**Background**

Optics and antenna laboratories need to point cameras, lasers, small antennas and telescopes from a bench. They need a two-axis motorized gimbal stage: one axis tips the payload in elevation, the other rolls it on a round table. We build 60 a year to order. It is a mid-priced instrument, where cost matters but comes after pointing quality.

**Goals**

- Carry 10 kg, up to 200 mm across and 200 mm tall, with its centre of mass 100 mm above the table.
- Turn endlessly about both axes at 8°/s.
- Give 30 N m rated on each axis, and 60 N m for short spells at a crawl.
- Move 0.01° per full motor step, with 0.05° accuracy and 0.01° repeatability when approached from one side.
- Hold position with the power off, and allow turning by hand.
- Offer a 200 mm table with M6 holes on a 25 mm pitch, and at least 80 mm of clear opening along the roll axis.
- Let the user regrease the drives and take up wear without dismounting an axis.

**Constraints**

- With the table level, stay within 450 mm wide, 520 mm high and 390 mm deep.
- Weigh at most 40 kg, so that two people can lift it.
- Bolt to a breadboard with M6 holes on a 25 mm pitch.
- Work with our separate controller: two-phase bipolar stepper drivers, 2 A a phase, on 24 V or more; a 5 V home signal for each axis; one male nine-pin D-sub for each axis, and a spare.
- Indoor laboratory use, in clean air.
- We are a small precision machine shop. We can grind plain diameters but not threads, and the volume doesn't pay for moulds, dies or casting patterns. One fitter builds each unit with dial gauges.

## Design

## What the payload asks of the axes

The payload needs 10 kg × 9.81 × 0.1 m = 9.8 N m about the elevation axis. The cradle's own unbalance is estimated at 4 N m. It hangs below the axis and so works against a payload above it, but a payload that sits to one side can add to it. Counted together they make 14 N m, which the 30 N m rating covers.

A 1.8° motor needs 1.8 / 0.01 = 180:1 to move 0.01° a step. At 8°/s it then turns at 8 × 180 / 6 = 240 rpm.

## Where the table sits

| Choice | Taken | Alternative, and why it loses |
|---|---|---|
| Table height | Face in the elevation axis | With a 60 mm stage standing on the axis, the payload's arm grows to 160 mm (15.7 N m) and its corner sweeps 279 mm. With the same floor clearance the machine is 523 mm high, over the limit. |
| Cradle support | Both ends, in a U-shaped yoke | On one upright, 208 N acts 218 mm out. The 113 mm of free 20 mm plate then bends 0.03°, over half the accuracy allowed. |
| Reduction | Single-start worm | Belt or planetary gearing can back-drive, so each axis would need a brake. |
| Table bearing | One crossed roller ring, 12 mm high | Two 110 × 140 × 16 ball bearings add 20 mm to each stage and must be preloaded against each other. |
| Leads to the roll motor | Slip ring | A cable loop winds up, which rules out endless elevation. |

The payload's upper corner sweeps √(200² + 100²) = 224 mm, and the roll motor's knob 218 mm. The elevation axis therefore stands 250 mm above the yoke floor, which leaves 26 and 32 mm.

The elevation stage and its disc take 75 mm of the yoke's 360 mm inner width. The roll motor's bracket reaches 127 mm from the roll axis. Putting that axis 28 mm off mid-span, toward the idler, leaves 6 mm between bracket and disc. At the other end the cheek clears the idler upright by 4 mm. The pedestal stands under the roll axis.

## One worm stage, built twice

Both axes use the same stage, 60 mm high, so each stage piece is made 120 times a year or more.

**Wheel.** With 180 teeth, module 1 gives a 180 mm pitch diameter, which fits under the table. Module 1.25 would need 225 mm. Module 0.8 gives 144 mm, inside the bearing's 162 mm clamp ring.

**Holding.** The worm's pitch diameter is 16 mm, so its lead angle is atan(1/16) = 3.6°. With mesh friction of 0.1, the friction angle is about 6°, so the drive locks itself.

**Worm.** We can't grind threads, so hardening after cutting would leave distortion that we couldn't remove. The worm is cut from 42CrMo4 bought quenched and tempered; its journals are ground and its flanks polished. The bronze wheel is hobbed with a throat, so that it touches the worm along a line. Contact pressure is estimated at 205 MPa rated and 290 MPa at the peak, still to be tested.

**Backlash.** The worm runs in its own carrier with 0.5 mm of travel. Two screws pull it toward the wheel, two push it back and two lock it from below. The lock screws are reached through holes in the upright and the cradle floor. An Oldham coupling takes the offset this leaves to the motor.

**Bearings.** Worm thrust is 30 / 0.09 = 333 N rated and 667 N at the peak. A matched 708 AC pair, 1.4 kN static, takes it at the far end. The 698 at the motor's end floats, so the worm can lengthen as it warms. The roller ring's 110 mm bore leaves a 10 mm hub wall round a 90 mm opening.

## Does the motor manage it?

| Case, either axis | Needed at the motor | Motor gives (estimate, to be tested) |
|---|---|---|
| 30 N m at 8°/s, efficiency 0.37 | 30 / 180 / 0.37 = 0.45 N m | 0.7 N m |
| 60 N m at a crawl, efficiency 0.25 | 60 / 180 / 0.25 = 1.33 N m | 1.5 N m |

The motor is a NEMA 23, 76 mm long, with a shaft at both ends. The rear one carries a 38 mm knob. Moving 14 N m by hand needs 14 / 180 / 0.25 = 0.31 N m, or 16 N at the knob's rim.

## Keeping two supports from fighting

The roller ring alone sets the elevation axis. The stub shaft at the cradle's far end has 0.5 mm of float in the cheek and is dialled true before it is tightened. It slides endwise in a 6004 bearing. The idler upright has no dowels: it hangs in its corner brackets 0.5 mm above the floor and is tightened where the cradle turns evenly.

## Leads that never wind up

Each stage needs four motor wires and three sensor wires. A twelve-way, 2 A slip ring sits inside the elevation bore. Each phase wire uses two ways and the sensor three, eleven in all. Holder and capsule come out through a pocket in the drive upright's outer face.

The leads run in 12 mm channels under flush strips, down into the hollow pedestal and to two D-subs; a third is a capped spare. A Hall switch and a magnet under each table give the home signal.

## What the pieces are made of

Sixty a year suits milled plate and turned bar, with no moulds, dies or patterns.

| Pieces | Material | Process, and what it asks |
|---|---|---|
| Base, yoke, cradle floor and cheek, housings, carriers, brackets | Aluminium 6061-T6, black anodised | Milled; pockets have cutter radii |
| Hub, table, disc, scale ring, knob, slip ring holder, idler cap | Aluminium 6061-T6, black anodised | Turned; holes drilled afterwards |
| Clamp rings | Steel S355, blackened | Turned from tube |
| Stub shaft | Stainless 303 | Turned |
| Preload plug | Steel 11SMnPb30 | Turned, M24 × 1 |
| Worm wheel | Phosphor bronze | Turned, then hobbed |
| Worm | 42CrMo4 | Turned; journals ground |
| Strips, junction and rear covers | Aluminium 5052-H32 | Laser-cut flat, countersunk |
| Home board | FR4 | Etched and populated |

Motors, bearings, couplings, slip ring, connectors, grease nipples, magnets, pins and screws are bought.

## Building and servicing it

1. Clamp the roller ring in the housing. Fit hub and wheel, dial the wheel true to 0.01 mm and tighten its screws.
2. Build the worm into its carrier and set the mesh so that the tightest spot of a full turn runs free.
3. Add home board, table, coupling, bracket, motor and knob.
4. Join the base. Join drive upright and yoke floor on the bench and screw them to the pedestal. Lay the leads and close the channels.
5. Mount the elevation stage, then the cradle; true the stub.
6. Fit the slip ring, then the idler upright, then the roll stage.

Two nipples in each housing's back feed the roller ring and the teeth.

## Check against the brief

| Target | Verdict |
|---|---|
| 10 kg payload, 200 × 200 mm | Met: at most about 14 N m against 30; 26 mm clear of the floor |
| Endless turning | Met on both axes for the machine itself: payload and knob pass the floor by 26 and 32 mm, and the slip ring carries the roll motor's leads; payload leads are open, see below |
| 8°/s, 30 and 60 N m | Calculated margins are positive; to be tested |
| 0.01° a step | Met: 1.8 / 180 |
| Accuracy 0.05°, repeatability 0.01° | To be tested |
| Holds unpowered, turns by hand | Locks by calculation; 16 N at the knob; to be tested |
| Table and opening | Met: 200 mm, 36 M6 holes including the 25 mm pitch; 90 mm opening against 80 |
| Regreasing, wear take-up in place | Met: nipples, backlash screws and lock screws are all reached on mounted stages; the roll stage's backlash screws need a short key beside the disc |
| Size, table level | Met: 404 × 468 × 348 mm against 450 × 520 × 390 |
| Mass | Met: about 36 kg against 40 (6.1 base + 10.9 yoke + 7.5 + 7.5 stages + 3.7 cradle, estimated) |
| Breadboard | Met: four M6 on 150 × 250 mm, or 6 × 10 pitches of 25 |
| Controller | Met: two male nine-pin D-subs and a spare, motors for 2 A a phase on 24 V, home signals pulled up to 5 V in the controller |
| Clean indoor air | Met: 0.5 mm gaps and covers, no rubbing seals at the tables |
| Price level | Not costed; bought parts and shop hours must be added up before release |

These weak spots remain:

- The 60 N m peak holds only at a crawl. At full speed it would need 0.9 N m of the motor.
- There are no encoders, so a lost step goes unnoticed until the next homing. If the load tests lose any, each axis needs an encoder.
- Lost motion on reversing is estimated at 0.015° at the loosest spot, so fine pointing must approach from one side.
- The worm is softer than a hardened and ground one, and will need its mesh reset sooner. How soon must come from a wear run.
- The slip ring has one free way, so it can't serve the payload. Payload leads wind up in endless turning. That stays open: we must ask the buyer whether payloads need leads then. If so, the elevation slip ring needs more ways and the roll axis one of its own.
- Removing the idler upright means aligning it again.

## A long foot on the drive side

The base flange runs 130 mm past the pedestal and ends under the drive upright's outer face. If it ended at the pedestal, the centre of mass would stand only about 40 mm inside its edge and 240 mm up. Unbolted, the machine would then tip toward its drive side at atan(40 / 240) = 9°, and 35 kg could land on whoever is setting it up. With the long flange that edge is about 165 mm away. The front edge is the nearest, at about 115 mm with the cradle at its worst angle, so the loose machine tips only at atan(115 / 240) = 26°.

design.py (build123d, millimetres) builds the pieces and their assembly, and ends with product, the parts list, where each made piece names the folder of its shop programs. Its other words: bodies: what moves as one, the first standing still; joins: how the copies of a body hold; joints: a tree, each at 0 in the pose drawn; couples: gears, screws, belts and cables; cables: drawn only; order: each copy with the way it comes from, and how far; show: about six seconds of the product at work; stands: false if it is held, hung or bolted down; carries: the load of its use; yearly: how many are made in a year; spec: the ratings, loads, sizes and flows of such a product; drives: what moves each axis; tools: tool points with their payload. Part 1 of 3:

FILE: design.py
"""Two-axis elevation and roll gimbal: two 200 mm worm stages, 180:1, in a U-shaped yoke on a fixed pedestal."""
import math
from collections import namedtuple

from build123d import *


# ---------------------------------------------------------------- threads, pins and edges
Thread = namedtuple("Thread", "d pitch drill clear head counterbore key")
M2 = Thread(2, 0.4, 1.6, 2.4, 3.8, 4.4, 1.5)
M3 = Thread(3, 0.5, 2.5, 3.4, 5.5, 6, 2.5)
M4 = Thread(4, 0.7, 3.3, 4.5, 7, 8, 3)
M5 = Thread(5, 0.8, 4.2, 5.5, 8.5, 9.5, 4)
M6 = Thread(6, 1, 5, 6.6, 10, 11, 5)
UNC4 = Thread(2.845, 0.635, 2.25, 3.1, 4.75, 6, 4.75)  # 4-40 UNC of the D-sub jack posts
M24 = Thread(24, 1, 23, 25, 0, 0, 0)  # M24 x 1
M8 = Thread(8, 1, 7, 9, 0, 0, 13)  # M8 x 1
M4_WIDE, M6_WIDE = M4._replace(clear=5), M6._replace(clear=7)  # holes with 0.5 of float, for what is aligned before it is tightened
TAP_RUNOUT = 2  # pitches of drilled hole under a blind thread
COUNTERSINK = 2.24  # ISO 10642 head, in thread diameters
EDGE = 0.5  # chamfer on plates, and lead-in of bores and spigots
PIN_LEAD = 0.3
PILOT_PLAY, DISC_PLAY = 0.04, 0.1  # come off the spigot that centres the table, and off the disc's
WHEEL_PLAY = 0.1  # comes off the wheel's spigot, as room to dial the wheel true
DOWEL_D, DOWEL_L, DOWEL_IN = 6, 16, 10  # ISO 8734; DOWEL_IN is pressed in
PIN_D, PIN_L, PIN_IN = 4, 10, 6  # ISO 8734, for wheel, table, disc and motor bracket
SLIP, PRESS = 0.02, 0.03  # a pin's loose hole is reamed so much larger, and its tight one so much smaller
PIN_ROOM = 1  # under a pin in a blind hole
PIN_SLOT = 1  # a pin's slot is so much longer toward the other pin or the spigot, so that the pitches needn't agree


def grid(xs, ys):
    return [(x, y) for x in xs for y in ys]


def both(*sizes):
    return [side * size for size in sizes for side in (-1, 1)]


def polar(r, angle):
    return r * math.cos(math.radians(angle)), r * math.sin(math.radians(angle))


def circle_of(count, r, start=0):
    return [polar(r, start + 360 * k / count) for k in range(count)]


# ---------------------------------------------------------------- main sizes
WIDTH = 200  # of yoke, cradle and stages, front to back
PLATE = 20
YOKE_L = 400
AXIS_H = 250  # elevation axis above the yoke floor
ROLL_X = -28  # roll axis and pedestal from mid-span
TILT = 28.5
GABLE_R, GABLE_SLOPE = 28, 30  # top of idler upright and cheek
BOLT_FAR, BOLT_NEAR = 75, 25  # the M6 grid that table, disc, stages and floor share
EIGHT_BOLTS = grid(both(BOLT_FAR), both(BOLT_NEAR)) + grid(both(BOLT_NEAR), both(BOLT_FAR))
CORNER_BOLTS = grid(both(BOLT_FAR), both(BOLT_FAR))
SUNK = 7  # counterbore for an M6 head

# ---------------------------------------------------------------- base
BASE_W, FLANGE_L, FLANGE_T, BASE_R = 196, 270, 13, 10
BENCH_HOLES = grid(both(75), both(125))  # M6 breadboard, 25 mm pitch
PEDESTAL_H, RISER_H = 45, 13
RISER_D, RISER_BORE = 180, 110
ROOM_W, ROOM_R, ROOM_H = 150, 25, 33  # wiring room in the pedestal
WINDOW_W = 104  # from the room to the connectors
PEDESTAL_SCREWS = grid(both(83), both(85))
PEDESTAL_DOWELS = grid(both(86), [0])
RISER_DOWELS = grid(both(40), [-60])
COVER_L, COVER_D, COVER_H, COVER_BEVEL, COVER_R = 136, 20, 42, 8, 3
COVER_WALL, COVER_ROOM_L, COVER_ROOM_H, COVER_ROOM_R = 5, 116, 22, 4
COVER_SCREWS = grid(both(63), [-COVER_D / 2])
DSUB_PITCH, DSUB_Z = 40, 20
DSUB_SPOTS = grid([-DSUB_PITCH, 0, DSUB_PITCH], [DSUB_Z])
DSUB_FLANGE, DSUB_SHELL, DSUB_BACK = (30.8, 12.5, 1), (17.8, 9.2, 6), (19.2, 10.6, 4.5)  # DE-9, IEC 60807-3
DSUB_POSTS, DSUB_PIN_PITCH, DSUB_ROW = 25, 2.77, 2.84
DSUB_CUTOUT = (20, 11.4, 3.2)  # length, height, corner radius
JACK_SPOTS = [(x + dx, z) for x, z in DSUB_SPOTS for dx in both(DSUB_POSTS / 2)]
JACK_H, JACK_STUD = 5, 6

# ---------------------------------------------------------------- yoke
FLOOR_Z = FLANGE_T + PEDESTAL_H + RISER_H
AXIS_Z = FLOOR_Z + PLATE + AXIS_H
INNER_X = YOKE_L / 2 - PLATE  # the uprights' inner faces
UPRIGHT_OVER = 106  # drive upright above the axis
FOOT_SCREWS_Y, FOOT_DOWELS_Y = both(35, 85), both(60)  # under the drive upright
FOOT_GAP = 0.5  # the idler upright hangs in its corner brackets, and is set to the stub shaft on feelers in this gap
FRAME_TAP = 14  # depth of the blind M6 threads
ANGLE_LEG, ANGLE_T, ANGLE_WEB, ANGLE_L = 40, 10, 10, 78  # corner brackets
ANGLE_HOLE, ANGLE_PITCH, ANGLE_SUNK = 31, 25, 6.2
ANGLE_Y = (WIDTH - ANGLE_L) / 2
ANGLE_HOLES = [-ANGLE_PITCH, 0, ANGLE_PITCH]
ANGLE_SCREWS_Y = [y + dy for y in both(ANGLE_Y) for dy in ANGLE_HOLES]
FLOOR_BOLTS = [(ROLL_X + x, y) for x, y in EIGHT_BOLTS]
FLOOR_SPARE_HOLES = [(ROLL_X + x, y) for x, y in CORNER_BOLTS]
FLOOR_DOWELS = [(ROLL_X + x, y) for x, y in RISER_DOWELS]
FLOOR_ANGLE_HOLES = grid(both(INNER_X - ANGLE_HOLE), ANGLE_SCREWS_Y)
FLOOR_FOOT_SCREWS = grid([INNER_X + PLATE / 2], FOOT_SCREWS_Y)
FLOOR_FOOT_DOWELS = grid([INNER_X + PLATE / 2], FOOT_DOWELS_Y)
UPRIGHT_ANGLE_HOLES = grid([ANGLE_HOLE - AXIS_H], ANGLE_SCREWS_Y)
UPRIGHT_FOOT_SCREWS, UPRIGHT_FOOT_DOWELS = grid(FOOT_SCREWS_Y, [-PLATE / 2]), grid(FOOT_DOWELS_Y, [-PLATE / 2])
STRIP_W, STRIP_T, STRIP_R, STRIP_PLAY, STRIP_TAP = 30, 3, 4, 0.4, 6.5
FLOOR_STRIP_SCREWS = grid([-125, 0, 125], both(10))
UPRIGHT_STRIP_SCREWS = grid([30 - AXIS_H, 135 - AXIS_H], both(10))
CHANNEL_W, CHANNEL_DEPTH, CHANNEL_R = 12, 14, 4  # cable channel under the strips
DROP_L = 44  # slot from the channel down into the pedestal
JUNCTION_D, JUNCTION_FLOOR = 74, 5  # pocket in the drive upright's outer face, for the slip ring and its plug
JUNCTION_BAY = (-104, 0, -10, JUNCTION_D / 2)  # its extension for the plug, in x and y
HATCH, HATCH_R, HATCH_SCREWS = (-117, 45, -45, 45), 6, grid([-110, 38], both(38))  # flush cover of that pocket
GROOVE_W, GROOVE_DEPTH = 10, 9  # for the sleeve, under each stage
GROOVE_SPAN, GROOVE_BEND = 76, 20  # the groove cuts the corner so far from the stage's axis
SLEEVE_D, GROMMET_L, GROMMET_Y = 6, 8, -93  # the stage squeezes the grommet's wall by a quarter, which grips the sleeve
IDLER_BEARING = (20, 42, 12)  # 6004-2RS
IDLER_SHOULDER, CAP_BORE = 3.5, 36
CLIP_T, CLIP_GROOVE_D, CLIP_GROOVE_W = 1.75, 44.5, 1.85  # DIN 472 42 x 1.75
IDLER_SEAT = PLATE - IDLER_SHOULDER
CAP_D, CAP_T, CAP_EDGE, CAP_SPIGOT, CAP_PRESS = 40, 4, 1, 3.2, 0.08

# ---------------------------------------------------------------- stage: z up from its underside, worm at +x, motor at -y
STAGE_H, HOUSING_H = 60, 45
HOUSING_BACK, HOUSING_FRONT, HOUSING_R = -97, 108, 5  # along x
STAGE_BOLT_SEAT = 20  # floor of the corner counterbores
STAGE_DOWELS = grid([-BOLT_FAR], both(50))
APERTURE = 90
RING_BORE, RING_OD, RING_W, RING_PITCH, RING_ROLLER = 110, 135, 12, 121.8, 5  # crossed roller ring 11012
RING_SEAT_D = RING_OD + 0.04  # H7, for the split outer ring to slide in
RING_Z, OUTER_NIP, INNER_NIP = 11, 0.2, 0.15  # each seat is so much shorter than its race, so that the clamp ring always bears
INNER_SHOULDER, OUTER_SHOULDER = 117, 128  # diameters that bear on the races
CLAMP_T, OUTER_CLAMP_D, CLAMP_SUNK, CLAMP_TAP = 7, 162, 4.4, 9.5  # the bearing asks for 0.5 to 1.2 x its width, and twelve screws
OUTER_CLAMP_SCREWS, INNER_CLAMP_SCREWS = circle_of(12, 72.5, 15), circle_of(12, 50.5, 15)  # tightened crosswise to 0.7 N m
REAR_D, REAR_T, REAR_PLAY, REAR_SCREWS = 164, 3, 0.5, circle_of(4, 76.5)  # rear cover
REAR_RECESS = REAR_T + 0.3  # the cover never stands above the mounting face
GEAR_ROOM_D, GEAR_ROOM_Z = 185, RING_Z + RING_W - OUTER_NIP
MODULE, TEETH, PRESSURE_ANGLE, WORM_PITCH_D, BACKLASH = 1, 180, 20, 16, 0.07
DEDENDUM = 1.25 * MODULE
LEAD = math.pi * MODULE
LEAD_ANGLE = math.degrees(math.atan(MODULE / WORM_PITCH_D))  # under 5 degrees: the worm locks itself
WHEEL_R = MODULE * TEETH / 2
WORM_X, WORM_Z = WHEEL_R + WORM_PITCH_D / 2, 30
WHEEL_D, WHEEL_W, WHEEL_BOSS = MODULE * (TEETH + 3.5), 8, 2
THROAT_R, ROOT_RELIEF = WORM_PITCH_D / 2 - MODULE, 0.15  # the rim's hollow round the worm, and room for grease under the dedendum
END_RELIEF = 0.1  # the teeth are eased so much at their ends, which lets the grease in and keeps the load off their edges
WHEEL_RECESS_D, WHEEL_RECESS = OUTER_CLAMP_D + 2, 4.5  # clears the outer clamp ring
WHEEL_BOLT_R = 69
WHEEL_SCREWS, WHEEL_PIN, WHEEL_SUNK = circle_of(6, WHEEL_BOLT_R, 30), (-WHEEL_BOLT_R, 0), 4.8
GREASE_PORTS = [(0, RING_Z + RING_W / 2), (-30, WORM_Z)]  # in the housing's back: to the roller ring's oil groove, and to the wheel's teeth
GREASE_TAP, GREASE_WAY_D, GREASE_WAY_L = 7.5, 4, WIDTH / 2 - RING_OD / 2 + 1
TABLE_GAP = 0.5
HUB_FLANGE_D, HUB_FLANGE_Z, HUB_TOP = 152, WORM_Z + WHEEL_W / 2 + WHEEL_BOSS, HOUSING_H + TABLE_GAP
HUB_PILOT_D, HUB_PILOT_H, HUB_PRESS = 100, 2, 0.01
TABLE_D, TABLE_T, TABLE_STEP_D, TABLE_STEP = 200, STAGE_H - HUB_TOP, 192, 0.5
TABLE_RECESS = HUB_PILOT_H + 0.3
TABLE_GRID, TABLE_TAP = 12.5, 9.5
TABLE_HOLES = (EIGHT_BOLTS + circle_of(4, BOLT_FAR)
               + [spot for i, j in ((2, 4), (3, 4), (4, 4), (3, 3), (4, 3), (4, 2)) for spot in grid(both(i * TABLE_GRID), both(j * TABLE_GRID))])
TABLE_PINS = circle_of(4, 61)
HUB_PIN = TABLE_PINS[0]
TABLE_SCREWS, TABLE_SUNK = [polar(70, angle) for angle in both(60, 120)], 6
SCALE_D, SCALE_BORE, SCALE_H, SCALE_PLAY = 199, 188, 7.5, 0.08
TICKS, TICK_LONG_EVERY, TICK_SHORT, TICK_LONG = 180, 5, 3.5, 5.5
TICK_CUTTER, TICK_DEPTH = 1.5, 0.25  # ticks are milled, not laser-marked
INDEX_SPOT = (0, WIDTH / 2 + TICK_CUTTER / 2 - TICK_DEPTH)  # the scale is read against this tick on the housing's back
SCALE_SCREW_Z, SCALE_SCREW_ANGLE = 4, -85
MAGNET_D, MAGNET_H, MAGNET_PLAY, MAGNET_SPOT = 6, 3, 0.1, (0, -86)  # home target, south pole toward the board
BOARD_L, BOARD_FRONT, BOARD_BACK, BOARD_T, BOARD_R, BOARD_Z = 34, -97, -80, 1.6, 3, 39  # home board
BOARD_PLAY, BOARD_SCREWS, BOARD_HOLE, BOARD_TAP, LEAD_NOTCH = 0.5, grid(both(14), [-94.2]), 2.2, 5.2, 11
BOARD_TONGUE = LEAD_NOTCH - 2 * BOARD_PLAY  # brings the socket to the housing's front, where fingers reach its plug
SOCKET, SOCKET_Y, HOME_PLUG, HOME_PLUG_IN = (7, 4.05, 4.25), 1 - WIDTH / 2, (5, 5.7, 3), 2.6  # JST GH, 3 ways: wide, long and high
SHELF_X, SHELF_Z = 82, 9  # ledge for worm carrier and coupling
CARRIER_L, CARRIER_OUT, CARRIER_GAP = 130, 112, 0.5
SHELF_END, SHELF_RELIEF = CARRIER_L / 2 + CARRIER_GAP, 10  # the corner is drilled out for the carrier's edge
CARRIER_IN = SHELF_X + CARRIER_GAP
WORM_BEARING = (8, 19, 6)  # 698 at the motor's end; it floats, and takes radial load only
THRUST_BEARING = (8, 22, 7)  # 708 AC, a matched pair face to face at the far end; their preload is ground in
BEARING_PLAY, CARRIER_BORE, FRONT_SEAT_L = 0.01, 20, 10  # on both seats; the bore between them is relieved
PLUG_L, PLUG_NOSE, PLUG_NOSE_D, PLUG_RECESS_D, PLUG_RECESS = 10, 3, 21.6, 18.5, 5.5  # closes the pair's outer rings
PLUG_TAP, PLUG_HOLES, PLUG_HOLE_D, PLUG_HOLE_DEPTH = 7.8, grid(both(5), [0]), 3, 2.5  # for a pin spanner
PLUG_PORT = 16  # lets the spanner through the housing's back
PLUG_LOCK, PLUG_LOCK_L, PLUG_KEY_HOLE = (WORM_X, CARRIER_L / 2 - 3.5), 8, 4  # a set screw locks the plug, reached from under the stage
ADJUST_Z, PULL_Y, PUSH_Y = 14, both(42), both(54)  # backlash screws; a stubby key reaches the roll's beside the disc
PULL_SEAT, PUSH_L, PUSH_THREAD = 22, 25, 12
LOCK_SCREWS, LOCK_SUNK, LOCK_HOLE = grid([WORM_X], both(28)), 5.2, 6
KEY_HOLE = 10  # the lock screws come out through upright and cradle floor, so that the carrier comes off a mounted stage
FRONT_SEAT = -CARRIER_L / 2 + 3  # outer face of the worm's front bearing
REAR_SEAT = CARRIER_L / 2 - PLUG_L  # and of the thrust pair
WORM_SHOULDERS = (FRONT_SEAT + WORM_BEARING[2], REAR_SEAT - 2 * THRUST_BEARING[2])
NUT_H = 4  # a thin nut closes the pair's inner rings
WORM_TAIL = REAR_SEAT + NUT_H + EDGE  # stays clear of the plug's floor with the narrowest matched pair
ABUTMENT_D, ABUTMENT_L = 10.5, 2  # the worm's shoulders touch the inner rings only
WORM_D, WORM_ROOT_D, WORM_L, WORM_SHANK, WORM_END = WORM_PITCH_D + 2 * MODULE, WORM_PITCH_D - 2 * DEDENDUM, 30, 12, -79
WORM_TIP = LEAD / 2 + BACKLASH - 2 * DEDENDUM * math.tan(math.radians(PRESSURE_ANGLE))  # width of the groove's floor
CENTRE_DEPTH = 2.2  # 60 degree centre holes: thread and journals are finished on them
JOURNAL_D, WORM_END_D = WORM_BEARING[0] + 0.005, WORM_BEARING[0] - 0.02
COUPLING_D, COUPLING_L, COUPLING_Y, COUPLING_HUB, COUPLING_SLIT = 25, 30, -98, 11, 1
COUPLING_CLAMP, TENON_W, TENON_H, COUPLING_DISC_BORE = 7, 6, 3.2, 10
COUPLING_SCREWS, COUPLING_SEAT = [(8, COUPLING_CLAMP / 2)], 3
BRACKET_T, BRACKET_HEAD, BRACKET_FOOT_X, BRACKET_R = 8, 58, 35, 3
BRACKET_SCREWS, BRACKET_TAP = grid([42.5, 57.5], [6.5, 39]), 9.5
BRACKET_PINS = grid([71, 41], [23])  # put the motor on the worm's axis; blind in the bracket
MOTOR_W, MOTOR_BOLTS, MOTOR_PILOT, MOTOR_PILOT_H = 56.4, 47.14, 38.1, 1.6  # NEMA 23
MOTOR_FLANGE, MOTOR_FRONT, MOTOR_REAR, MOTOR_L, MOTOR_FLUTE = 5, 7, 12, 76, 18.5
MOTOR_SHAFT, MOTOR_FLAT, MOTOR_SHAFT_L, MOTOR_TAIL, ROTOR_D = 8, 3.5, 21, 24, 35
MOTOR_HOLES = grid(both(MOTOR_BOLTS / 2), both(MOTOR_BOLTS / 2))
MOTOR_TIES = circle_of(4, 28, 32)  # heads of the motor's own screws, in its rear cap
MOTOR_SOCKET, MOTOR_PLUG = (10, 17), (5.6, 12.4, 9)  # out and across; thick, wide and long
BRACKET_BORE = MOTOR_PILOT + 0.1
BRACKET_MOTOR_HOLES = [(WORM_X + x, WORM_Z + y) for x, y in MOTOR_HOLES]
MOTOR_Y = -WIDTH / 2 - BRACKET_T
KNOB_D, KNOB_H, KNOB_EDGE, KNOB_GAP, KNOB_BORE, KNOB_SCREW_Z = 38, 15, 1, 14, MOTOR_SHAFT + 0.02, 5
KNOB_BORE_DEPTH = MOTOR_TAIL - KNOB_GAP + 0.5

# ---------------------------------------------------------------- cradle
DISC_T, DISC_HOLE, DISC_PILOT_H = 15, 30, 3
DISC_X = INNER_X - STAGE_H - DISC_T  # its free face
CRADLE_L, CRADLE_T, CHEEK_T = 2 * (DISC_X - ROLL_X), 14, 15
CHEEK_X = ROLL_X - CRADLE_L / 2  # its inner face
CRADLE_HOLE = APERTURE + 2
CRADLE_SCREWS_Y, CRADLE_DOWELS_Y = both(20, 56), both(38)
CRADLE_SCREWS = grid([-STAGE_H - CRADLE_T / 2], CRADLE_SCREWS_Y)  # as they lie on disc and cheek
CRADLE_DOWELS = grid([-STAGE_H - CRADLE_T / 2], CRADLE_DOWELS_Y)
CRADLE_END_SCREWS, CRADLE_END_DOWELS = grid(CRADLE_SCREWS_Y, [-CRADLE_T / 2]), grid(CRADLE_DOWELS_Y, [-CRADLE_T / 2])
DISC_SCREWS = [(x, y) for x, y in EIGHT_BOLTS if x > -BOLT_FAR]  # the cradle floor covers the lowest two places
CRADLE_GROOVE = [(CRADLE_L / 2 - 8, 0), (GROOVE_SPAN, 0), (0, -GROOVE_SPAN), (0, -WIDTH / 2)]  # centre line
STUB_FLANGE_D, STUB_FLANGE_T, STUB_NECK, STUB_SUNK = 46, 8, 24, 4.8  # let into the cheek's inner face
STUB_FLOAT = 0.5  # the stub is dialled true to the elevation axis, as the stage turns, before its screws are tightened
STUB_RECESS_D, STUB_BORE = STUB_FLANGE_D + 2 * STUB_FLOAT, STUB_NECK + 2 * STUB_FLOAT
STUB_SCREWS = circle_of(4, 17, 45)
STUB_D, STUB_L = IDLER_BEARING[0] - 0.01, CHEEK_X + INNER_X + IDLER_SEAT - 0.5  # floats in its bearing
SLIP_RING_D, SLIP_RING_L, SLIP_RING_FLANGE, SLIP_RING_FLANGE_T = 22, 26, 44.5, 2.4  # 12-way capsule
SLIP_RING_SCREWS, SLIP_ROTOR_D, SLIP_ROTOR_L, SLIP_STACK_D, SLIP_STACK_L = circle_of(3, 17.5, 60), 7.8, 9, 10, 23
HOLDER_H, HOLDER_D, HOLDER_PLAY, HOLDER_FLANGE_D, HOLDER_FLANGE_T = 36, 46, 0.1, 70, 3  # goes in from the outside, with the slip ring on it
HOLDER_BORE, HOLDER_SCREWS = SLIP_RING_D + 0.2, circle_of(3, 29)
LINK_SOCKET, LINK_PLUG, LINK_PLUG_IN = (16, 14, 9), (14, 11, 6), 6  # 8-way connector on each side of the slip ring: long, wide and high
LINK_FOOT, LINK_SCREWS, LINK_TAP = (8, 28, 1.6), grid([0], both(10.5)), 6
LINK_Z = LINK_FOOT[2] + LINK_SOCKET[2] / 2
PLUG_GRIP = 0.04
UPRIGHT_LINK, DISC_LINK = (-66, 20), (-38, 0)  # where the two sockets stand
UPRIGHT_LINK_SCREWS, DISC_LINK_SCREWS = ([(x + dx, y + dy) for dx, dy in LINK_SCREWS] for x, y in (UPRIGHT_LINK, DISC_LINK))

ABOVE, BELOW = (Align.CENTER, Align.CENTER, Align.MIN), (Align.CENTER, Align.CENTER, Align.MAX)


# ================================================================ features that many pieces share
def on_face(out, level, spots):
    """Places on the face that looks along out ("+Z", "-Y", ...) at that level; spots give the other two coordinates."""
    k, sign = "XYZ".index(out[1]), 1 if out[0] == "+" else -1
    return [Plane(origin=(*spot[:k], level, *spot[k:]), z_dir=[sign * (i == k) for i in range(3)]).location for spot in spots]


def holes(places, d, depth, lead=0):
    with Locations(*places):
        Cylinder(d / 2, depth, align=BELOW, mode=Mode.SUBTRACT)
        if lead:
            Cone(d / 2, d / 2 + lead, lead, align=BELOW, mode=Mode.SUBTRACT)


def tapped_holes(places, size, depth):
    """Blind threads of that depth."""
    holes(places, size.d, depth)
    holes(places, size.drill, depth + TAP_RUNOUT * size.pitch)


def counterbored_holes(places, size, sunk, depth):
    holes(places, size.clear, depth)
    holes(places, size.counterbore, sunk)


def countersunk_holes(places, size, depth):
    holes(places, size.clear, depth, (COUNTERSINK * size.d - size.clear) / 2)


def pressed_pin_holes(places, d=DOWEL_D, depth=DOWEL_IN + PIN_ROOM):
    holes(places, d - PRESS, depth, PIN_LEAD)


def loose_pin_holes(places, d=DOWEL_D, depth=DOWEL_L - DOWEL_IN + PIN_ROOM):
    holes(places, d + SLIP, depth, PIN_LEAD)


def pin_slot(places, d, depth):
    """A slot at the second place that points at the first."""
    hole, slot = (Plane(place) for place in places)
    with BuildSketch(Plane(slot.origin, hole.origin - slot.origin, slot.z_dir)) as way:
        SlotOverall(d + SLIP + PIN_SLOT, d + SLIP)
    extrude(way.sketch, amount=-depth, mode=Mode.SUBTRACT)
    with BuildSketch(Plane(slot.origin, hole.origin - slot.origin, slot.z_dir)) as mouth:
        SlotOverall(d + SLIP + PIN_SLOT + 2 * PIN_LEAD, d + SLIP + 2 * PIN_LEAD)
    extrude(mouth.sketch, amount=-PIN_LEAD, taper=45, mode=Mode.SUBTRACT)


def loose_pin_pair(places, d=DOWEL_D, depth=DOWEL_L - DOWEL_IN + PIN_ROOM):
    """A round hole, and a slot that points at it."""
    loose_pin_holes(places[:1], d, depth)
    pin_slot(places, d, depth)


def pointed_holes(places, d, depth):
    """Holes that end in the drill's cone, which leads into a smaller bore."""
    holes(places, d, depth)
    with Locations(*[place * Pos(0, 0, -depth) for place in places]):
        Cone(0, d / 2, d / 2 / math.tan(math.radians(59)), align=BELOW, mode=Mode.SUBTRACT)


def lead_groove(corners):
    """The sleeve's way under a stage, along a centre line that ends at the plate's edge."""
    with BuildSketch() as groove:
        with BuildLine():
            FilletPolyline(*corners, radius=GROOVE_BEND)
        trace(line_width=GROOVE_W)
        with Locations(corners[0]):
            Circle(GROOVE_W / 2)
    extrude(groove.sketch, amount=-GROOVE_DEPTH, mode=Mode.SUBTRACT)


def key_holes(depth):
    """Under a stage: the ways to the screws that lock its worm carrier and plug."""
    holes(on_face("+Z", 0, LOCK_SCREWS), KEY_HOLE, depth)
    holes(on_face("+Z", 0, [PLUG_LOCK]), PLUG_KEY_HOLE, depth)


def rounded_box(x0, x1, y0, y1, r=0):
    """Corners (x, y, radius), anticlockwise."""
    return [(x0, y0, r), (x1, y0, r), (x1, y1, r), (x0, y1, r)]


def outline(corners, plane=Plane.XY):
    """A sketch through corners (x, y, radius)."""
    with BuildSketch() as flat:
        Polygon(*[corner[:2] for corner in corners], align=None)
        for x, y, r in corners:
            if r:
                fillet(flat.vertices().sort_by_distance((x, y, 0))[0], r)
    return plane * flat.sketch


def plate(corners, z0, z1):
    """A plate with both its rims chamfered."""
    with BuildPart() as blank:
        extrude(outline(corners, Plane.XY.offset(z0)), amount=z1 - z0, dir=(0, 0, 1))
        rims = blank.edges().group_by(Axis.Z)
        chamfer(rims[0] + rims[-1], EDGE)
    add(blank.part)


def pocket(corners, z0, z1):
    extrude(outline(corners, Plane.XY.offset(z0)), amount=z1 - z0, dir=(0, 0, 1), mode=Mode.SUBTRACT)


def chamfered(corners):
    """The points (diameter, z) of a turned section whose corners are (diameter, z) or (diameter, z, chamfer)."""
    points = []
    for before, (d, z, *size), after in zip(corners[-1:] + corners[:-1], corners, corners[1:] + corners[:1]):
        for other in (before, after) if size else ():
            length = math.hypot((other[0] - d) / 2, other[1] - z)
            points.append((d + (other[0] - d) * size[0] / length, z + (other[1] - z) * size[0] / length))
        if not size:
            points.append((d, z))
    return points


def turned(corners, mode=Mode.ADD):
    revolve(outline([(d / 2, z, 0) for d, z in chamfered(corners)], Plane.XZ), axis=Axis.Z, mode=mode)


def gable(foot):
    """Outline of idler upright and cheek round the elevation axis; x is up, and the foot lies that far below."""
    peak = GABLE_R / math.cos(math.radians(GABLE_SLOPE))
    eave = peak - WIDTH / 2 * math.tan(math.radians(GABLE_SLOPE))
    return [(-foot, -WIDTH / 2, 0), (eave, -WIDTH / 2, 0), (peak, 0, GABLE_R), (eave, WIDTH / 2, 0), (-foot, WIDTH / 2, 0)]


# ================================================================ base
FLANGE_OUTLINE = rounded_box(-BASE_W / 2, YOKE_L / 2 - ROLL_X, *both(FLANGE_L / 2), BASE_R)  # ends under the drive upright's outer face, so that the machine stands unbolted
FLANGE_COVER_SCREWS = [(x, y - WIDTH / 2) for x, y in COVER_SCREWS]


def make_base_flange():
    with BuildPart() as flange:
        plate(FLANGE_OUTLINE, 0, FLANGE_T)
        counterbored_holes(on_face("+Z", FLANGE_T, BENCH_HOLES), M6, SUNK, FLANGE_T)
        counterbored_holes(on_face("-Z", 0, PEDESTAL_SCREWS), M6, SUNK, FLANGE_T)
        counterbored_holes(on_face("-Z", 0, FLANGE_COVER_SCREWS), M4, SUNK, FLANGE_T)
        pressed_pin_holes(on_face("+Z", FLANGE_T, PEDESTAL_DOWELS), depth=FLANGE_T)
    return flange.part


PEDESTAL_OUTLINE = rounded_box(*both(BASE_W / 2, WIDTH / 2), BASE_R)
ROOM_OUTLINE = rounded_box(*both(ROOM_W / 2, ROOM_W / 2), ROOM_R)
PEDESTAL_TAP = 11.5


def make_pedestal():
    top = PEDESTAL_H + RISER_H
    with BuildPart() as pedestal:
        plate(PEDESTAL_OUTLINE, 0, PEDESTAL_H)
        turned([(0, PEDESTAL_H), (RISER_D, PEDESTAL_H), (RISER_D, top, EDGE), (0, top)])
        pocket(ROOM_OUTLINE, 0, ROOM_H)
        pocket(rounded_box(*both(WINDOW_W / 2), -WIDTH / 2, 0), 0, ROOM_H)
        holes(on_face("+Z", top, [(0, 0)]), RISER_BORE, top, EDGE)
        tapped_holes(on_face("+Z", top, EIGHT_BOLTS), M6, FRAME_TAP)
        pressed_pin_holes(on_face("+Z", top, RISER_DOWELS))
        tapped_holes(on_face("-Z", 0, PEDESTAL_SCREWS), M6, PEDESTAL_TAP)
        loose_pin_pair(on_face("-Z", 0, PEDESTAL_DOWELS))
    return pedestal.part


COVER_OUTLINE = [(-COVER_L / 2, -COVER_D, COVER_R), (COVER_L / 2, -COVER_D, COVER_R), (COVER_L / 2, 0, 0), (-COVER_L / 2, 0, 0)]
COVER_ROOM = rounded_box(*both(COVER_ROOM_L / 2), DSUB_Z - COVER_ROOM_H / 2, DSUB_Z + COVER_ROOM_H / 2, COVER_ROOM_R)
DSUB_CUTOUTS = [rounded_box(x - DSUB_CUTOUT[0] / 2, x + DSUB_CUTOUT[0] / 2, z - DSUB_CUTOUT[1] / 2, z + DSUB_CUTOUT[1] / 2, DSUB_CUTOUT[2]) for x, z in DSUB_SPOTS]
COVER_TAP = 7.5


def make_connector_cover():
    bevel = [(-COVER_D, COVER_H - COVER_BEVEL, 0), (COVER_BEVEL - COVER_D, COVER_H, 0), (-COVER_D, COVER_H, 0)]
    with BuildPart() as cover:
        extrude(outline(COVER_OUTLINE), amount=COVER_H)
        extrude(outline(bevel, Plane.YZ), amount=COVER_L, both=True, mode=Mode.SUBTRACT)
        extrude(outline(COVER_ROOM, Plane.XZ), amount=COVER_D - COVER_WALL, mode=Mode.SUBTRACT)
        for cutout in DSUB_CUTOUTS:
            extrude(outline(cutout, Plane.XZ), amount=COVER_D, mode=Mode.SUBTRACT)
        holes(on_face("-Y", -COVER_D, JACK_SPOTS), UNC4.d, COVER_WALL)
        tapped_holes(on_face("-Z", 0, COVER_SCREWS), M4, COVER_TAP)
    return cover.part


# ================================================================ yoke
def strip_outline(x0, x1, play=0):
    return rounded_box(x0 + play, x1 - play, *both(STRIP_W / 2 - play), STRIP_R - play)


FLOOR_OUTLINE = rounded_box(*both(YOKE_L / 2, WIDTH / 2))
FLOOR_STRIP = (-INNER_X, INNER_X)
FLOOR_CHANNEL = rounded_box(ROLL_X - DROP_L / 2 - 2 * CHANNEL_R, INNER_X + CHANNEL_DEPTH + 1, *both(CHANNEL_W / 2), CHANNEL_R)
FLOOR_DROP = rounded_box(ROLL_X - DROP_L / 2, ROLL_X + DROP_L / 2, *both(CHANNEL_W / 2), CHANNEL_R)


def make_yoke_floor():
    with BuildPart() as floor:
        plate(FLOOR_OUTLINE, 0, PLATE)
        pocket(strip_outline(*FLOOR_STRIP), PLATE - STRIP_T, PLATE)
        pocket(FLOOR_CHANNEL, PLATE - CHANNEL_DEPTH, PLATE)
        pocket(FLOOR_DROP, 0, PLATE)
        tapped_holes(on_face("+Z", PLATE - STRIP_T, FLOOR_STRIP_SCREWS), M3, STRIP_TAP)
        counterbored_holes(on_face("+Z", PLATE, FLOOR_BOLTS + FLOOR_SPARE_HOLES), M6, SUNK, PLATE)
        tapped_holes(on_face("+Z", PLATE, FLOOR_ANGLE_HOLES), M6, FRAME_TAP)
        loose_pin_pair(on_face("+Z", PLATE, FLOOR_FOOT_DOWELS))
        counterbored_holes(on_face("-Z", 0, FLOOR_FOOT_SCREWS), M6, SUNK, PLATE)
        loose_pin_pair(on_face("-Z", 0, FLOOR_DOWELS))
    return floor.part


DRIVE_OUTLINE = rounded_box(-AXIS_H, UPRIGHT_OVER, *both(WIDTH / 2))
UPRIGHT_STRIP = (-AXIS_H, HOUSING_BACK)
UPRIGHT_GROOVE = [(HOUSING_BACK, 0), (-GROOVE_SPAN, 0), (0, -GROOVE_SPAN), (0, -WIDTH / 2)]  # centre line
CHANNEL_END = -GROOVE_SPAN


def make_drive_upright():
    """An upright has its origin on the elevation axis, x up, and its inner face on z = 0."""
    axis = [(0, 0)]
    with BuildPart() as upright:
        plate(DRIVE_OUTLINE, -PLATE, 0)
        tapped_holes(on_face("+Z", 0, UPRIGHT_ANGLE_HOLES + CORNER_BOLTS), M6, FRAME_TAP)
        tapped_holes(on_face("-X", -AXIS_H, UPRIGHT_FOOT_SCREWS), M6, FRAME_TAP)
        pressed_pin_holes(on_face("-X", -AXIS_H, UPRIGHT_FOOT_DOWELS))
        pocket(strip_outline(-AXIS_H - STRIP_R, HOUSING_BACK), -STRIP_T, 0)
        pocket(rounded_box(-AXIS_H - CHANNEL_R, CHANNEL_END, *both(CHANNEL_W / 2), CHANNEL_R), -CHANNEL_DEPTH, 0)
        lead_groove(UPRIGHT_GROOVE)
        tapped_holes(on_face("+Z", -STRIP_T, UPRIGHT_STRIP_SCREWS), M3, STRIP_TAP)
        pressed_pin_holes(on_face("+Z", 0, STAGE_DOWELS))
        key_holes(PLATE)
        pocket(rounded_box(*HATCH, HATCH_R), -PLATE, STRIP_T - PLATE)
        pocket(rounded_box(*JUNCTION_BAY, HATCH_R), -PLATE, -JUNCTION_FLOOR)
        holes(on_face("-Z", -PLATE, axis), JUNCTION_D, PLATE - JUNCTION_FLOOR)
        holes(on_face("-Z", -JUNCTION_FLOOR, axis), HOLDER_D, JUNCTION_FLOOR, EDGE)
        holes(on_face("-Z", -JUNCTION_FLOOR, HOLDER_SCREWS), M4.d, JUNCTION_FLOOR)
        holes(on_face("-Z", -JUNCTION_FLOOR, UPRIGHT_LINK_SCREWS), M3.d, JUNCTION_FLOOR)
        tapped_holes(on_face("-Z", STRIP_T - PLATE, HATCH_SCREWS), M3, STRIP_TAP)
    return upright.part


CLIP_Z = IDLER_BEARING[2] - IDLER_SEAT  # the bearing's inner side


def make_idler_upright():
    with BuildPart() as upright:
        plate(gable(AXIS_H - FOOT_GAP), -PLATE, 0)
        tapped_holes(on_face("+Z", 0, UPRIGHT_ANGLE_HOLES), M6, FRAME_TAP)
        holes(on_face("+Z", 0, [(0, 0)]), IDLER_BEARING[1], IDLER_SEAT, EDGE)
        holes(on_face("+Z", CLIP_Z + CLIP_GROOVE_W, [(0, 0)]), CLIP_GROOVE_D, CLIP_GROOVE_W)
        holes(on_face("-Z", -PLATE, [(0, 0)]), CAP_BORE, PLATE, PIN_LEAD)
    return upright.part


def make_corner_bracket():
    root = ANGLE_T + ANGLE_WEB
    section = [(0, 0), (ANGLE_LEG, 0), (ANGLE_LEG, ANGLE_T), (root, ANGLE_T), (ANGLE_T, root), (ANGLE_T, ANGLE_LEG), (0, ANGLE_LEG)]
    with BuildPart() as bracket:
        extrude(outline([(x, z, 0) for x, z in section], Plane.XZ), amount=ANGLE_L / 2, both=True)
        counterbored_holes(on_face("+Z", ANGLE_T, grid([ANGLE_HOLE], ANGLE_HOLES)), M6_WIDE, ANGLE_SUNK, ANGLE_T)
        counterbored_holes(on_face("+X", ANGLE_T, grid(ANGLE_HOLES, [ANGLE_HOLE])), M6_WIDE, ANGLE_SUNK, ANGLE_T)
    return bracket.part


def cover_strip(ends, screws):
    with BuildPart() as strip:
        extrude(outline(strip_outline(*ends, STRIP_PLAY)), amount=STRIP_T)
        countersunk_holes(on_face("+Z", STRIP_T, screws), M3, STRIP_T)
    return strip.part


def make_floor_strip():
    return cover_strip(FLOOR_STRIP, FLOOR_STRIP_SCREWS)


def make_upright_strip():
    return cover_strip(UPRIGHT_STRIP, UPRIGHT_STRIP_SCREWS)


HATCH_OUTLINE = rounded_box(*[side + way * STRIP_PLAY for side, way in zip(HATCH, (1, -1, 1, -1))], HATCH_R - STRIP_PLAY)


def make_junction_cover():
    with BuildPart() as cover:
        extrude(outline(HATCH_OUTLINE), amount=STRIP_T)
        countersunk_holes(on_face("+Z", STRIP_T, HATCH_SCREWS), M3, STRIP_T)
    return cover.part


CAP_SECTION = [(0, -CAP_SPIGOT), (CAP_BORE + CAP_PRESS, -CAP_SPIGOT, PIN_LEAD), (CAP_BORE + CAP_PRESS, 0), (CAP_D, 0), (CAP_D, CAP_T, CAP_EDGE), (0, CAP_T)]


def make_idler_cap():
    with BuildPart() as cap:
        turned(CAP_SECTION)
    return cap.part


HOLDER_FOOT = -JUNCTION_FLOOR - HOLDER_FLANGE_T
HOLDER_SECTION = [(HOLDER_BORE, HOLDER_FOOT, EDGE), (HOLDER_FLANGE_D, HOLDER_FOOT, EDGE), (HOLDER_FLANGE_D, -JUNCTION_FLOOR, EDGE),
                  (HOLDER_D - HOLDER_PLAY, -JUNCTION_FLOOR), (HOLDER_D - HOLDER_PLAY, HOLDER_H, EDGE), (HOLDER_BORE, HOLDER_H, EDGE)]
SLIP_RING_TAP = 9


def make_slip_ring_holder():
    with BuildPart() as holder:
        turned(HOLDER_SECTION)
        holes(on_face("-Z", HOLDER_FOOT, HOLDER_SCREWS), M4.clear, HOLDER_FLANGE_T)
        tapped_holes(on_face("+Z", HOLDER_H, SLIP_RING_SCREWS), M5, SLIP_RING_TAP)
    return holder.part


# ================================================================ cradle
DISC_SECTION = [(DISC_HOLE, -DISC_PILOT_H, EDGE), (APERTURE - DISC_PLAY, -DISC_PILOT_H, EDGE), (APERTURE - DISC_PLAY, 0),
                (TABLE_D, 0, EDGE), (TABLE_D, DISC_T, EDGE), (DISC_HOLE, DISC_T, EDGE)]


def make_elevation_disc():
    with BuildPart() as disc:
        turned(DISC_SECTION)
        counterbored_holes(on_face("+Z", DISC_T, DISC_SCREWS), M6, SUNK, DISC_T)
        loose_pin_pair(on_face("+Z", DISC_T, CRADLE_DOWELS))
        tapped_holes(on_face("+Z", DISC_T, DISC_LINK_SCREWS), M3, LINK_TAP)
        counterbored_holes(on_face("-Z", 0, CRADLE_SCREWS), M6, SUNK, DISC_T)
        pressed_pin_holes(on_face("-Z", 0, [HUB_PIN]), PIN_D, PIN_IN + PIN_ROOM)
    return disc.part


CRADLE_OUTLINE = rounded_box(*both(CRADLE_L / 2, WIDTH / 2))


def make_cradle_floor():
    """Its origin lies on the roll axis, under the stage."""
    with BuildPart() as floor:
        plate(CRADLE_OUTLINE, -CRADLE_T, 0)
        holes(on_face("+Z", 0, [(0, 0)]), CRADLE_HOLE, CRADLE_T, EDGE)
        lead_groove(CRADLE_GROOVE)
        holes(on_face("+Z", 0, CORNER_BOLTS), M6.d, CRADLE_T)
        pressed_pin_holes(on_face("+Z", 0, STAGE_DOWELS), depth=CRADLE_T)
        key_holes(CRADLE_T)
        for out, level in (("-X", -CRADLE_L / 2), ("+X", CRADLE_L / 2)):
            tapped_holes(on_face(out, level, CRADLE_END_SCREWS), M6, FRAME_TAP)
            pressed_pin_holes(on_face(out, level, CRADLE_END_DOWELS))
    return floor.part


def make_cradle_cheek():
    with BuildPart() as cheek:
        plate(gable(STAGE_H + CRADLE_T), -CHEEK_T, 0)
        holes(on_face("+Z", 0, [(0, 0)]), STUB_RECESS_D, STUB_FLANGE_T, EDGE)
        holes(on_face("+Z", -STUB_FLANGE_T, [(0, 0)]), STUB_BORE, CHEEK_T, EDGE)
        holes(on_face("+Z", 0, STUB_SCREWS), M4.d, CHEEK_T)
        loose_pin_pair(on_face("+Z", 0, CRADLE_DOWELS))
        counterbored_holes(on_face("-Z", -CHEEK_T, CRADLE_SCREWS), M6, SUNK, CHEEK_T)
    return cheek.part


STUB_SECTION = [(0, -STUB_L), (STUB_D, -STUB_L, 1), (STUB_D, -CHEEK_T - 1), (STUB_NECK, -CHEEK_T - 1, EDGE), (STUB_NECK, -STUB_FLANGE_T),
                (STUB_FLANGE_D, -STUB_FLANGE_T, EDGE), (STUB_FLANGE_D, 0, EDGE), (0, 0)]


def make_stub_shaft():
    with BuildPart() as stub:
        turned(STUB_SECTION)
        counterbored_holes(on_face("+Z", 0, STUB_SCREWS), M4_WIDE, STUB_SUNK, STUB_FLANGE_T)
    return stub.part


# ================================================================ worm stage, built twice
HOUSING_OUTLINE = rounded_box(HOUSING_BACK, HOUSING_FRONT, *both(WIDTH / 2), HOUSING_R)
SHELF_CORNER = (SHELF_X + SHELF_RELIEF / 2 - 2, SHELF_END - SHELF_RELIEF / 2 + 2)
BOARD_RECESS = rounded_box(*both(BOARD_L / 2 + BOARD_PLAY), BOARD_FRONT - BOARD_PLAY, BOARD_BACK, BOARD_R + BOARD_PLAY)
PULL_SCREWS, PUSH_SCREWS, PULL_TAP = grid(PULL_Y, [ADJUST_Z]), grid(PUSH_Y, [ADJUST_Z]), 9


def make_stage_housing():
    axis = [(0, 0)]
    with BuildPart() as housing:
        plate(HOUSING_OUTLINE, 0, HOUSING_H)
        holes(on_face("+Z", HOUSING_H, axis), GEAR_ROOM_D, HOUSING_H - GEAR_ROOM_Z, EDGE)
        holes(on_face("+Z", GEAR_ROOM_Z, axis), RING_SEAT_D, GEAR_ROOM_Z - RING_Z, EDGE)
        holes(on_face("+Z", RING_Z, axis), OUTER_SHOULDER, RING_Z)
        holes(on_face("-Z", 0, axis), REAR_D, REAR_RECESS)
        pocket(rounded_box(SHELF_X, HOUSING_FRONT, -WIDTH / 2, SHELF_END), SHELF_Z, HOUSING_H)
        holes(on_face("+Z", HOUSING_H, [SHELF_CORNER]), SHELF_RELIEF, HOUSING_H - SHELF_Z)
        holes(on_face("+Z", HOUSING_H, [INDEX_SPOT]), TICK_CUTTER, TICK_SHORT)
        pocket(BOARD_RECESS, BOARD_Z, HOUSING_H)
        pocket(rounded_box(*both(LEAD_NOTCH / 2), -WIDTH / 2, BOARD_BACK), BOARD_Z, HOUSING_H)
        tapped_holes(on_face("+Z", BOARD_Z, BOARD_SCREWS), M2, BOARD_TAP)
        tapped_holes(on_face("+Z", GEAR_ROOM_Z, OUTER_CLAMP_SCREWS), M4, CLAMP_TAP)
        counterbored_holes(on_face("+Z", HOUSING_H, CORNER_BOLTS), M6, HOUSING_H - STAGE_BOLT_SEAT, HOUSING_H)
        tapped_holes(on_face("-Z", REAR_RECESS, REAR_SCREWS), M3, STRIP_TAP)
        loose_pin_pair(on_face("-Z", 0, STAGE_DOWELS))
        holes(on_face("-Z", 0, LOCK_SCREWS), LOCK_HOLE, SHELF_Z)
        holes(on_face("-Z", 0, LOCK_SCREWS), M5.counterbore, LOCK_SUNK)
        tapped_holes(on_face("+X", SHELF_X, PULL_SCREWS), M4, PULL_TAP)
        tapped_holes(on_face("-Y", -WIDTH / 2, BRACKET_SCREWS), M6, BRACKET_TAP)
        pressed_pin_holes(on_face("-Y", -WIDTH / 2, BRACKET_PINS), PIN_D, PIN_IN + PIN_ROOM)
        holes(on_face("-Z", 0, [PLUG_LOCK]), PLUG_KEY_HOLE, SHELF_Z)
        holes(on_face("+Y", WIDTH / 2, [(WORM_X, WORM_Z)]), PLUG_PORT, WIDTH / 2 - SHELF_END)
        tapped_holes(on_face("+Y", WIDTH / 2, GREASE_PORTS), M6, GREASE_TAP)
        holes(on_face("+Y", WIDTH / 2, GREASE_PORTS), GREASE_WAY_D, GREASE_WAY_L)
    return housing.part


def clamp_section(bore, outer):
    return [(bore, 0, PIN_LEAD), (outer, 0, PIN_LEAD), (outer, CLAMP_T, EDGE), (bore, CLAMP_T, EDGE)]


OUTER_CLAMP_SECTION, INNER_CLAMP_SECTION = clamp_section(OUTER_SHOULDER, OUTER_CLAMP_D), clamp_section(APERTURE, INNER_SHOULDER)


def clamp_ring(section, screws):
    """Its turned face on z = 0 bears on the race."""
    with BuildPart() as ring:
        turned(section)
        counterbored_holes(on_face("+Z", CLAMP_T, screws), M4, CLAMP_SUNK, CLAMP_T)
    return ring.part


def make_outer_clamp_ring():
    return clamp_ring(OUTER_CLAMP_SECTION, OUTER_CLAMP_SCREWS)


def make_inner_clamp_ring():
    return clamp_ring(INNER_CLAMP_SECTION, INNER_CLAMP_SCREWS)


REAR_COVER_D = REAR_D - 2 * REAR_PLAY

def make_rear_cover():
    with BuildPart() as cover:
        with BuildSketch():
            Circle(REAR_COVER_D / 2)
            Circle(CRADLE_HOLE / 2, mode=Mode.SUBTRACT)
        extrude(amount=REAR_T)
        countersunk_holes(on_face("+Z", REAR_T, REAR_SCREWS), M3, REAR_T)
    return cover.part


HUB_FOOT = RING_Z + INNER_NIP
HUB_SECTION = [(APERTURE, HUB_FOOT, EDGE), (RING_BORE + HUB_PRESS, HUB_FOOT, EDGE), (RING_BORE + HUB_PRESS, RING_Z + RING_W),
               (INNER_SHOULDER - WHEEL_PLAY, RING_Z + RING_W, EDGE), (INNER_SHOULDER - WHEEL_PLAY, HUB_FLANGE_Z), (HUB_FLANGE_D, HUB_FLANGE_Z, EDGE),
               (HUB_FLANGE_D, HUB_TOP, EDGE), (HUB_PILOT_D - PILOT_PLAY, HUB_TOP), (HUB_PILOT_D - PILOT_PLAY, HUB_TOP + HUB_PILOT_H, EDGE), (APERTURE, HUB_TOP + HUB_PILOT_H, EDGE)]


def make_hub():
    with BuildPart() as hub:
        turned(HUB_SECTION)
        tapped_holes(on_face("-Z", HUB_FOOT, INNER_CLAMP_SCREWS), M4, CLAMP_TAP)
        counterbored_holes(on_face("+Z", HUB_TOP, WHEEL_SCREWS), M4, WHEEL_SUNK, HUB_TOP - HUB_FLANGE_Z)
        holes(on_face("+Z", HUB_TOP, TABLE_SCREWS), M5.d, HUB_TOP - HUB_FLANGE_Z)
        pressed_pin_holes(on_face("+Z", HUB_TOP, [HUB_PIN]), PIN_D, PIN_IN + PIN_ROOM)
        pressed_pin_holes(on_face("-Z", HUB_FLANGE_Z, [WHEEL_PIN]), PIN_D, PIN_IN + PIN_ROOM / 2)
    return hub.part


def throat_rise(z):
    """How far the worm's pitch circle falls back from the wheel's, that far from the middle plane."""
    return WORM_PITCH_D / 2 - math.sqrt((WORM_PITCH_D / 2) ** 2 - z ** 2)


def flank_point(z, depth, side):
    """The point of the wheel's flank, at height z, that the worm's flank touches so deep inside the pitch circle."""
    slope, advance = math.tan(math.radians(PRESSURE_ANGLE)), LEAD / (2 * math.pi)
    reach = WORM_PITCH_D / 2 + depth
    r = math.hypot(reach, z)
    ease = END_RELIEF * (2 * z / WHEEL_W) ** 10
    along = side * (LEAD / 4 + BACKLASH / 2 + ease - (r - WORM_PITCH_D / 2) * slope) + advance * math.atan2(z, reach)
    touch = depth / (side * slope * reach / r + advance * z / r ** 2)  # there the flank's normal meets the pitch point
    return polar(math.hypot(WHEEL_R - depth, touch), math.degrees(math.atan2(touch, WHEEL_R - depth) + (along - touch) / WHEEL_R))


def tooth_gap(z):
    """The section of one gap at height z, from its root to beyond the rim."""
    root, out = DEDENDUM + ROOT_RELIEF - throat_rise(z), WHEEL_R - WHEEL_D / 2 - 0.1
    with BuildSketch(Plane.XY.offset(z)) as gap:
        with BuildLine():
            first, second = (ThreePointArc(*[flank_point(z, depth, side) for depth in (root, (root + out) / 2, out)]) for side in (-1, 1))
            Line(first @ 0, second @ 0)
            Line(first @ 1, second @ 1)
        make_face()
    return gap.sketch


WHEEL_TOP, WHEEL_WEB = WHEEL_W / 2 + WHEEL_BOSS, WHEEL_W + WHEEL_BOSS - WHEEL_RECESS
WHEEL_SECTION = [(INNER_SHOULDER, WHEEL_TOP - WHEEL_WEB, EDGE), (WHEEL_RECESS_D, WHEEL_TOP - WHEEL_WEB), (WHEEL_RECESS_D, -WHEEL_W / 2), (WHEEL_D, -WHEEL_W / 2),
                 (WHEEL_D, WHEEL_W / 2), (HUB_FLANGE_D, WHEEL_W / 2), (HUB_FLANGE_D, WHEEL_TOP), (INNER_SHOULDER, WHEEL_TOP, EDGE)]


def make_worm_wheel():
    """Throated: its flanks are the worm's envelope, so that each touches it along a line. A tooth is centred on +x."""
    with BuildPart() as gap:
        loft([tooth_gap(k * (WHEEL_W + 0.1) / 8) for k in range(-4, 5)])
    with BuildPart() as wheel:
        turned(WHEEL_SECTION)
        Torus(WORM_X, THROAT_R, mode=Mode.SUBTRACT)
        holes(on_face("+Z", WHEEL_TOP, WHEEL_SCREWS), M4.d, WHEEL_WEB)
        pin_slot(on_face("+Z", WHEEL_TOP, [(0, 0), WHEEL_PIN]), PIN_D, WHEEL_WEB)  # radial, so that the wheel can be dialled true on its spigot
        with PolarLocations(0, TEETH, 180 / TEETH):
            add(gap.part, mode=Mode.SUBTRACT)
    return wheel.part


WORM_SECTION = [(0, WORM_END), (WORM_END_D, WORM_END, EDGE), (WORM_END_D, FRONT_SEAT - 1), (JOURNAL_D, FRONT_SEAT), (JOURNAL_D, WORM_SHOULDERS[0]),
                (ABUTMENT_D, WORM_SHOULDERS[0]), (ABUTMENT_D, WORM_SHOULDERS[0] + ABUTMENT_L), (WORM_SHANK, WORM_SHOULDERS[0] + 2 * ABUTMENT_L),
                (WORM_SHANK, -WORM_L / 2), (WORM_D, -WORM_L / 2, DEDENDUM + MODULE), (WORM_D, WORM_L / 2, DEDENDUM + MODULE), (WORM_SHANK, WORM_L / 2),
                (WORM_SHANK, WORM_SHOULDERS[1] - 2 * ABUTMENT_L), (ABUTMENT_D, WORM_SHOULDERS[1] - ABUTMENT_L), (ABUTMENT_D, WORM_SHOULDERS[1]),
                (JOURNAL_D, WORM_SHOULDERS[1]), (JOURNAL_D, REAR_SEAT - 1), (M8.d, REAR_SEAT), (M8.d, WORM_TAIL, EDGE), (0, WORM_TAIL)]
RELIEF_W, RELIEF_DEPTH, RELIEF_R = 1.5, 0.25, 0.5  # grinding reliefs at the bearings' shoulders
WORM_RELIEFS = [rounded_box(JOURNAL_D / 2 - RELIEF_DEPTH, WORM_SHANK, z, z + RELIEF_W, RELIEF_R) for z in (WORM_SHOULDERS[0] - RELIEF_W, WORM_SHOULDERS[1])]
RUNOUT_W, RUNOUT_D = 2, 6.6  # of the nut's thread
WORM_RUNOUT = rounded_box(RUNOUT_D / 2, WORM_SHANK, REAR_SEAT + 0.3 - RUNOUT_W, REAR_SEAT + 0.3)


def make_worm():
    """Single start, right hand; z runs from the motor to the preload plug, and a groove faces -x at z = 0."""
    # Steel that is quenched and tempered as sold, so nothing moves after cutting; the flanks are finish-turned and polished instead of ground
    root, out = WORM_ROOT_D / 2, WORM_D / 2 + 0.3
    mouth = WORM_TIP / 2 + (out - root) * math.tan(math.radians(PRESSURE_ANGLE))
    turns = math.ceil(WORM_L / 2 / LEAD)
    with BuildPart() as groove:
        with BuildLine() as path:
            Helix(LEAD, LEAD, WORM_PITCH_D / 2)
        sweep(outline([(root, -WORM_TIP / 2, 0), (out, -mouth, 0), (out, mouth, 0), (root, WORM_TIP / 2, 0)], Plane.XZ), path.line, is_frenet=True)
    with BuildPart() as worm:
        turned(WORM_SECTION)
        for relief in (*WORM_RELIEFS, WORM_RUNOUT):
            revolve(outline(relief, Plane.XZ), axis=Axis.Z, mode=Mode.SUBTRACT)
        with Locations(*on_face("-Z", WORM_END, [(0, 0)]), *on_face("+Z", WORM_TAIL, [(0, 0)])):
            Cone(0, CENTRE_DEPTH * math.tan(math.radians(30)), CENTRE_DEPTH, align=BELOW, mode=Mode.SUBTRACT)
        for k in range(-turns, turns + 1):
            with Locations((0, 0, (k - 0.5) * LEAD)):
                add(groove.part, mode=Mode.SUBTRACT)
    return worm.part


CARRIER_OUTLINE = rounded_box(CARRIER_IN, CARRIER_OUT, *both(CARRIER_L / 2))
CARRIER_WINDOW = rounded_box(CARRIER_IN - 16, GEAR_ROOM_D / 2, *both(42), 12)  # the wheel reaches the worm through it
CARRIER_RELIEF_Z = RING_Z + RING_W - 1
THREAD_CORE_L = PLUG_L - PIN_LEAD  # the core drill's cone leads the thrust pair into its seat


def make_worm_carrier():
    back = on_face("+Y", CARRIER_L / 2, [(WORM_X, WORM_Z)])
    with BuildPart() as carrier:
        plate(CARRIER_OUTLINE, SHELF_Z, HOUSING_H)
        holes(back, WORM_BEARING[1] + BEARING_PLAY, CARRIER_L)
        pointed_holes(back, CARRIER_BORE, CARRIER_L - FRONT_SEAT_L)
        holes(back, THRUST_BEARING[1] + BEARING_PLAY, CARRIER_L / 2 - WORM_SHOULDERS[1])
        pointed_holes(back, M24.drill, THREAD_CORE_L)
        holes(back, M24.d, PLUG_TAP)
        pocket(CARRIER_WINDOW, CARRIER_RELIEF_Z, HOUSING_H)
        counterbored_holes(on_face("+X", CARRIER_OUT, PULL_SCREWS), M4, CARRIER_OUT - CARRIER_IN - PULL_SEAT, CARRIER_OUT - CARRIER_IN)
        holes(on_face("+X", CARRIER_OUT, PUSH_SCREWS), M5.d, CARRIER_OUT - CARRIER_IN)
        holes(on_face("+X", CARRIER_OUT, PUSH_SCREWS), M5.clear, CARRIER_OUT - CARRIER_IN - PUSH_THREAD)
        holes(on_face("-Z", SHELF_Z, LOCK_SCREWS), M5.d, WORM_Z - SHELF_Z)
        holes(on_face("-Z", SHELF_Z, [PLUG_LOCK]), M3.d, WORM_Z - SHELF_Z)
    return carrier.part


PLUG_SECTION = [(0, PLUG_RECESS), (PLUG_RECESS_D, PLUG_RECESS), (PLUG_RECESS_D, 0), (PLUG_NOSE_D, 0, PIN_LEAD), (PLUG_NOSE_D, PLUG_NOSE),
                (M24.d, PLUG_NOSE, 0.7), (M24.d, PLUG_L, 0.7), (0, PLUG_L)]


def make_preload_plug():
    with BuildPart() as plug:
        turned(PLUG_SECTION)
        holes(on_face("+Z", PLUG_L, PLUG_HOLES), PLUG_HOLE_D, PLUG_HOLE_DEPTH)
    return plug.part


TABLE_SECTION = [(APERTURE, TABLE_RECESS), (HUB_PILOT_D, TABLE_RECESS), (HUB_PILOT_D, 0, EDGE), (SCALE_BORE - SCALE_PLAY, 0, EDGE), (SCALE_BORE - SCALE_PLAY, SCALE_H),
                 (TABLE_D, SCALE_H, EDGE), (TABLE_D, TABLE_T - TABLE_STEP, EDGE), (TABLE_STEP_D + 2 * TABLE_STEP, TABLE_T - TABLE_STEP), (TABLE_STEP_D, TABLE_T), (APERTURE, TABLE_T, EDGE)]
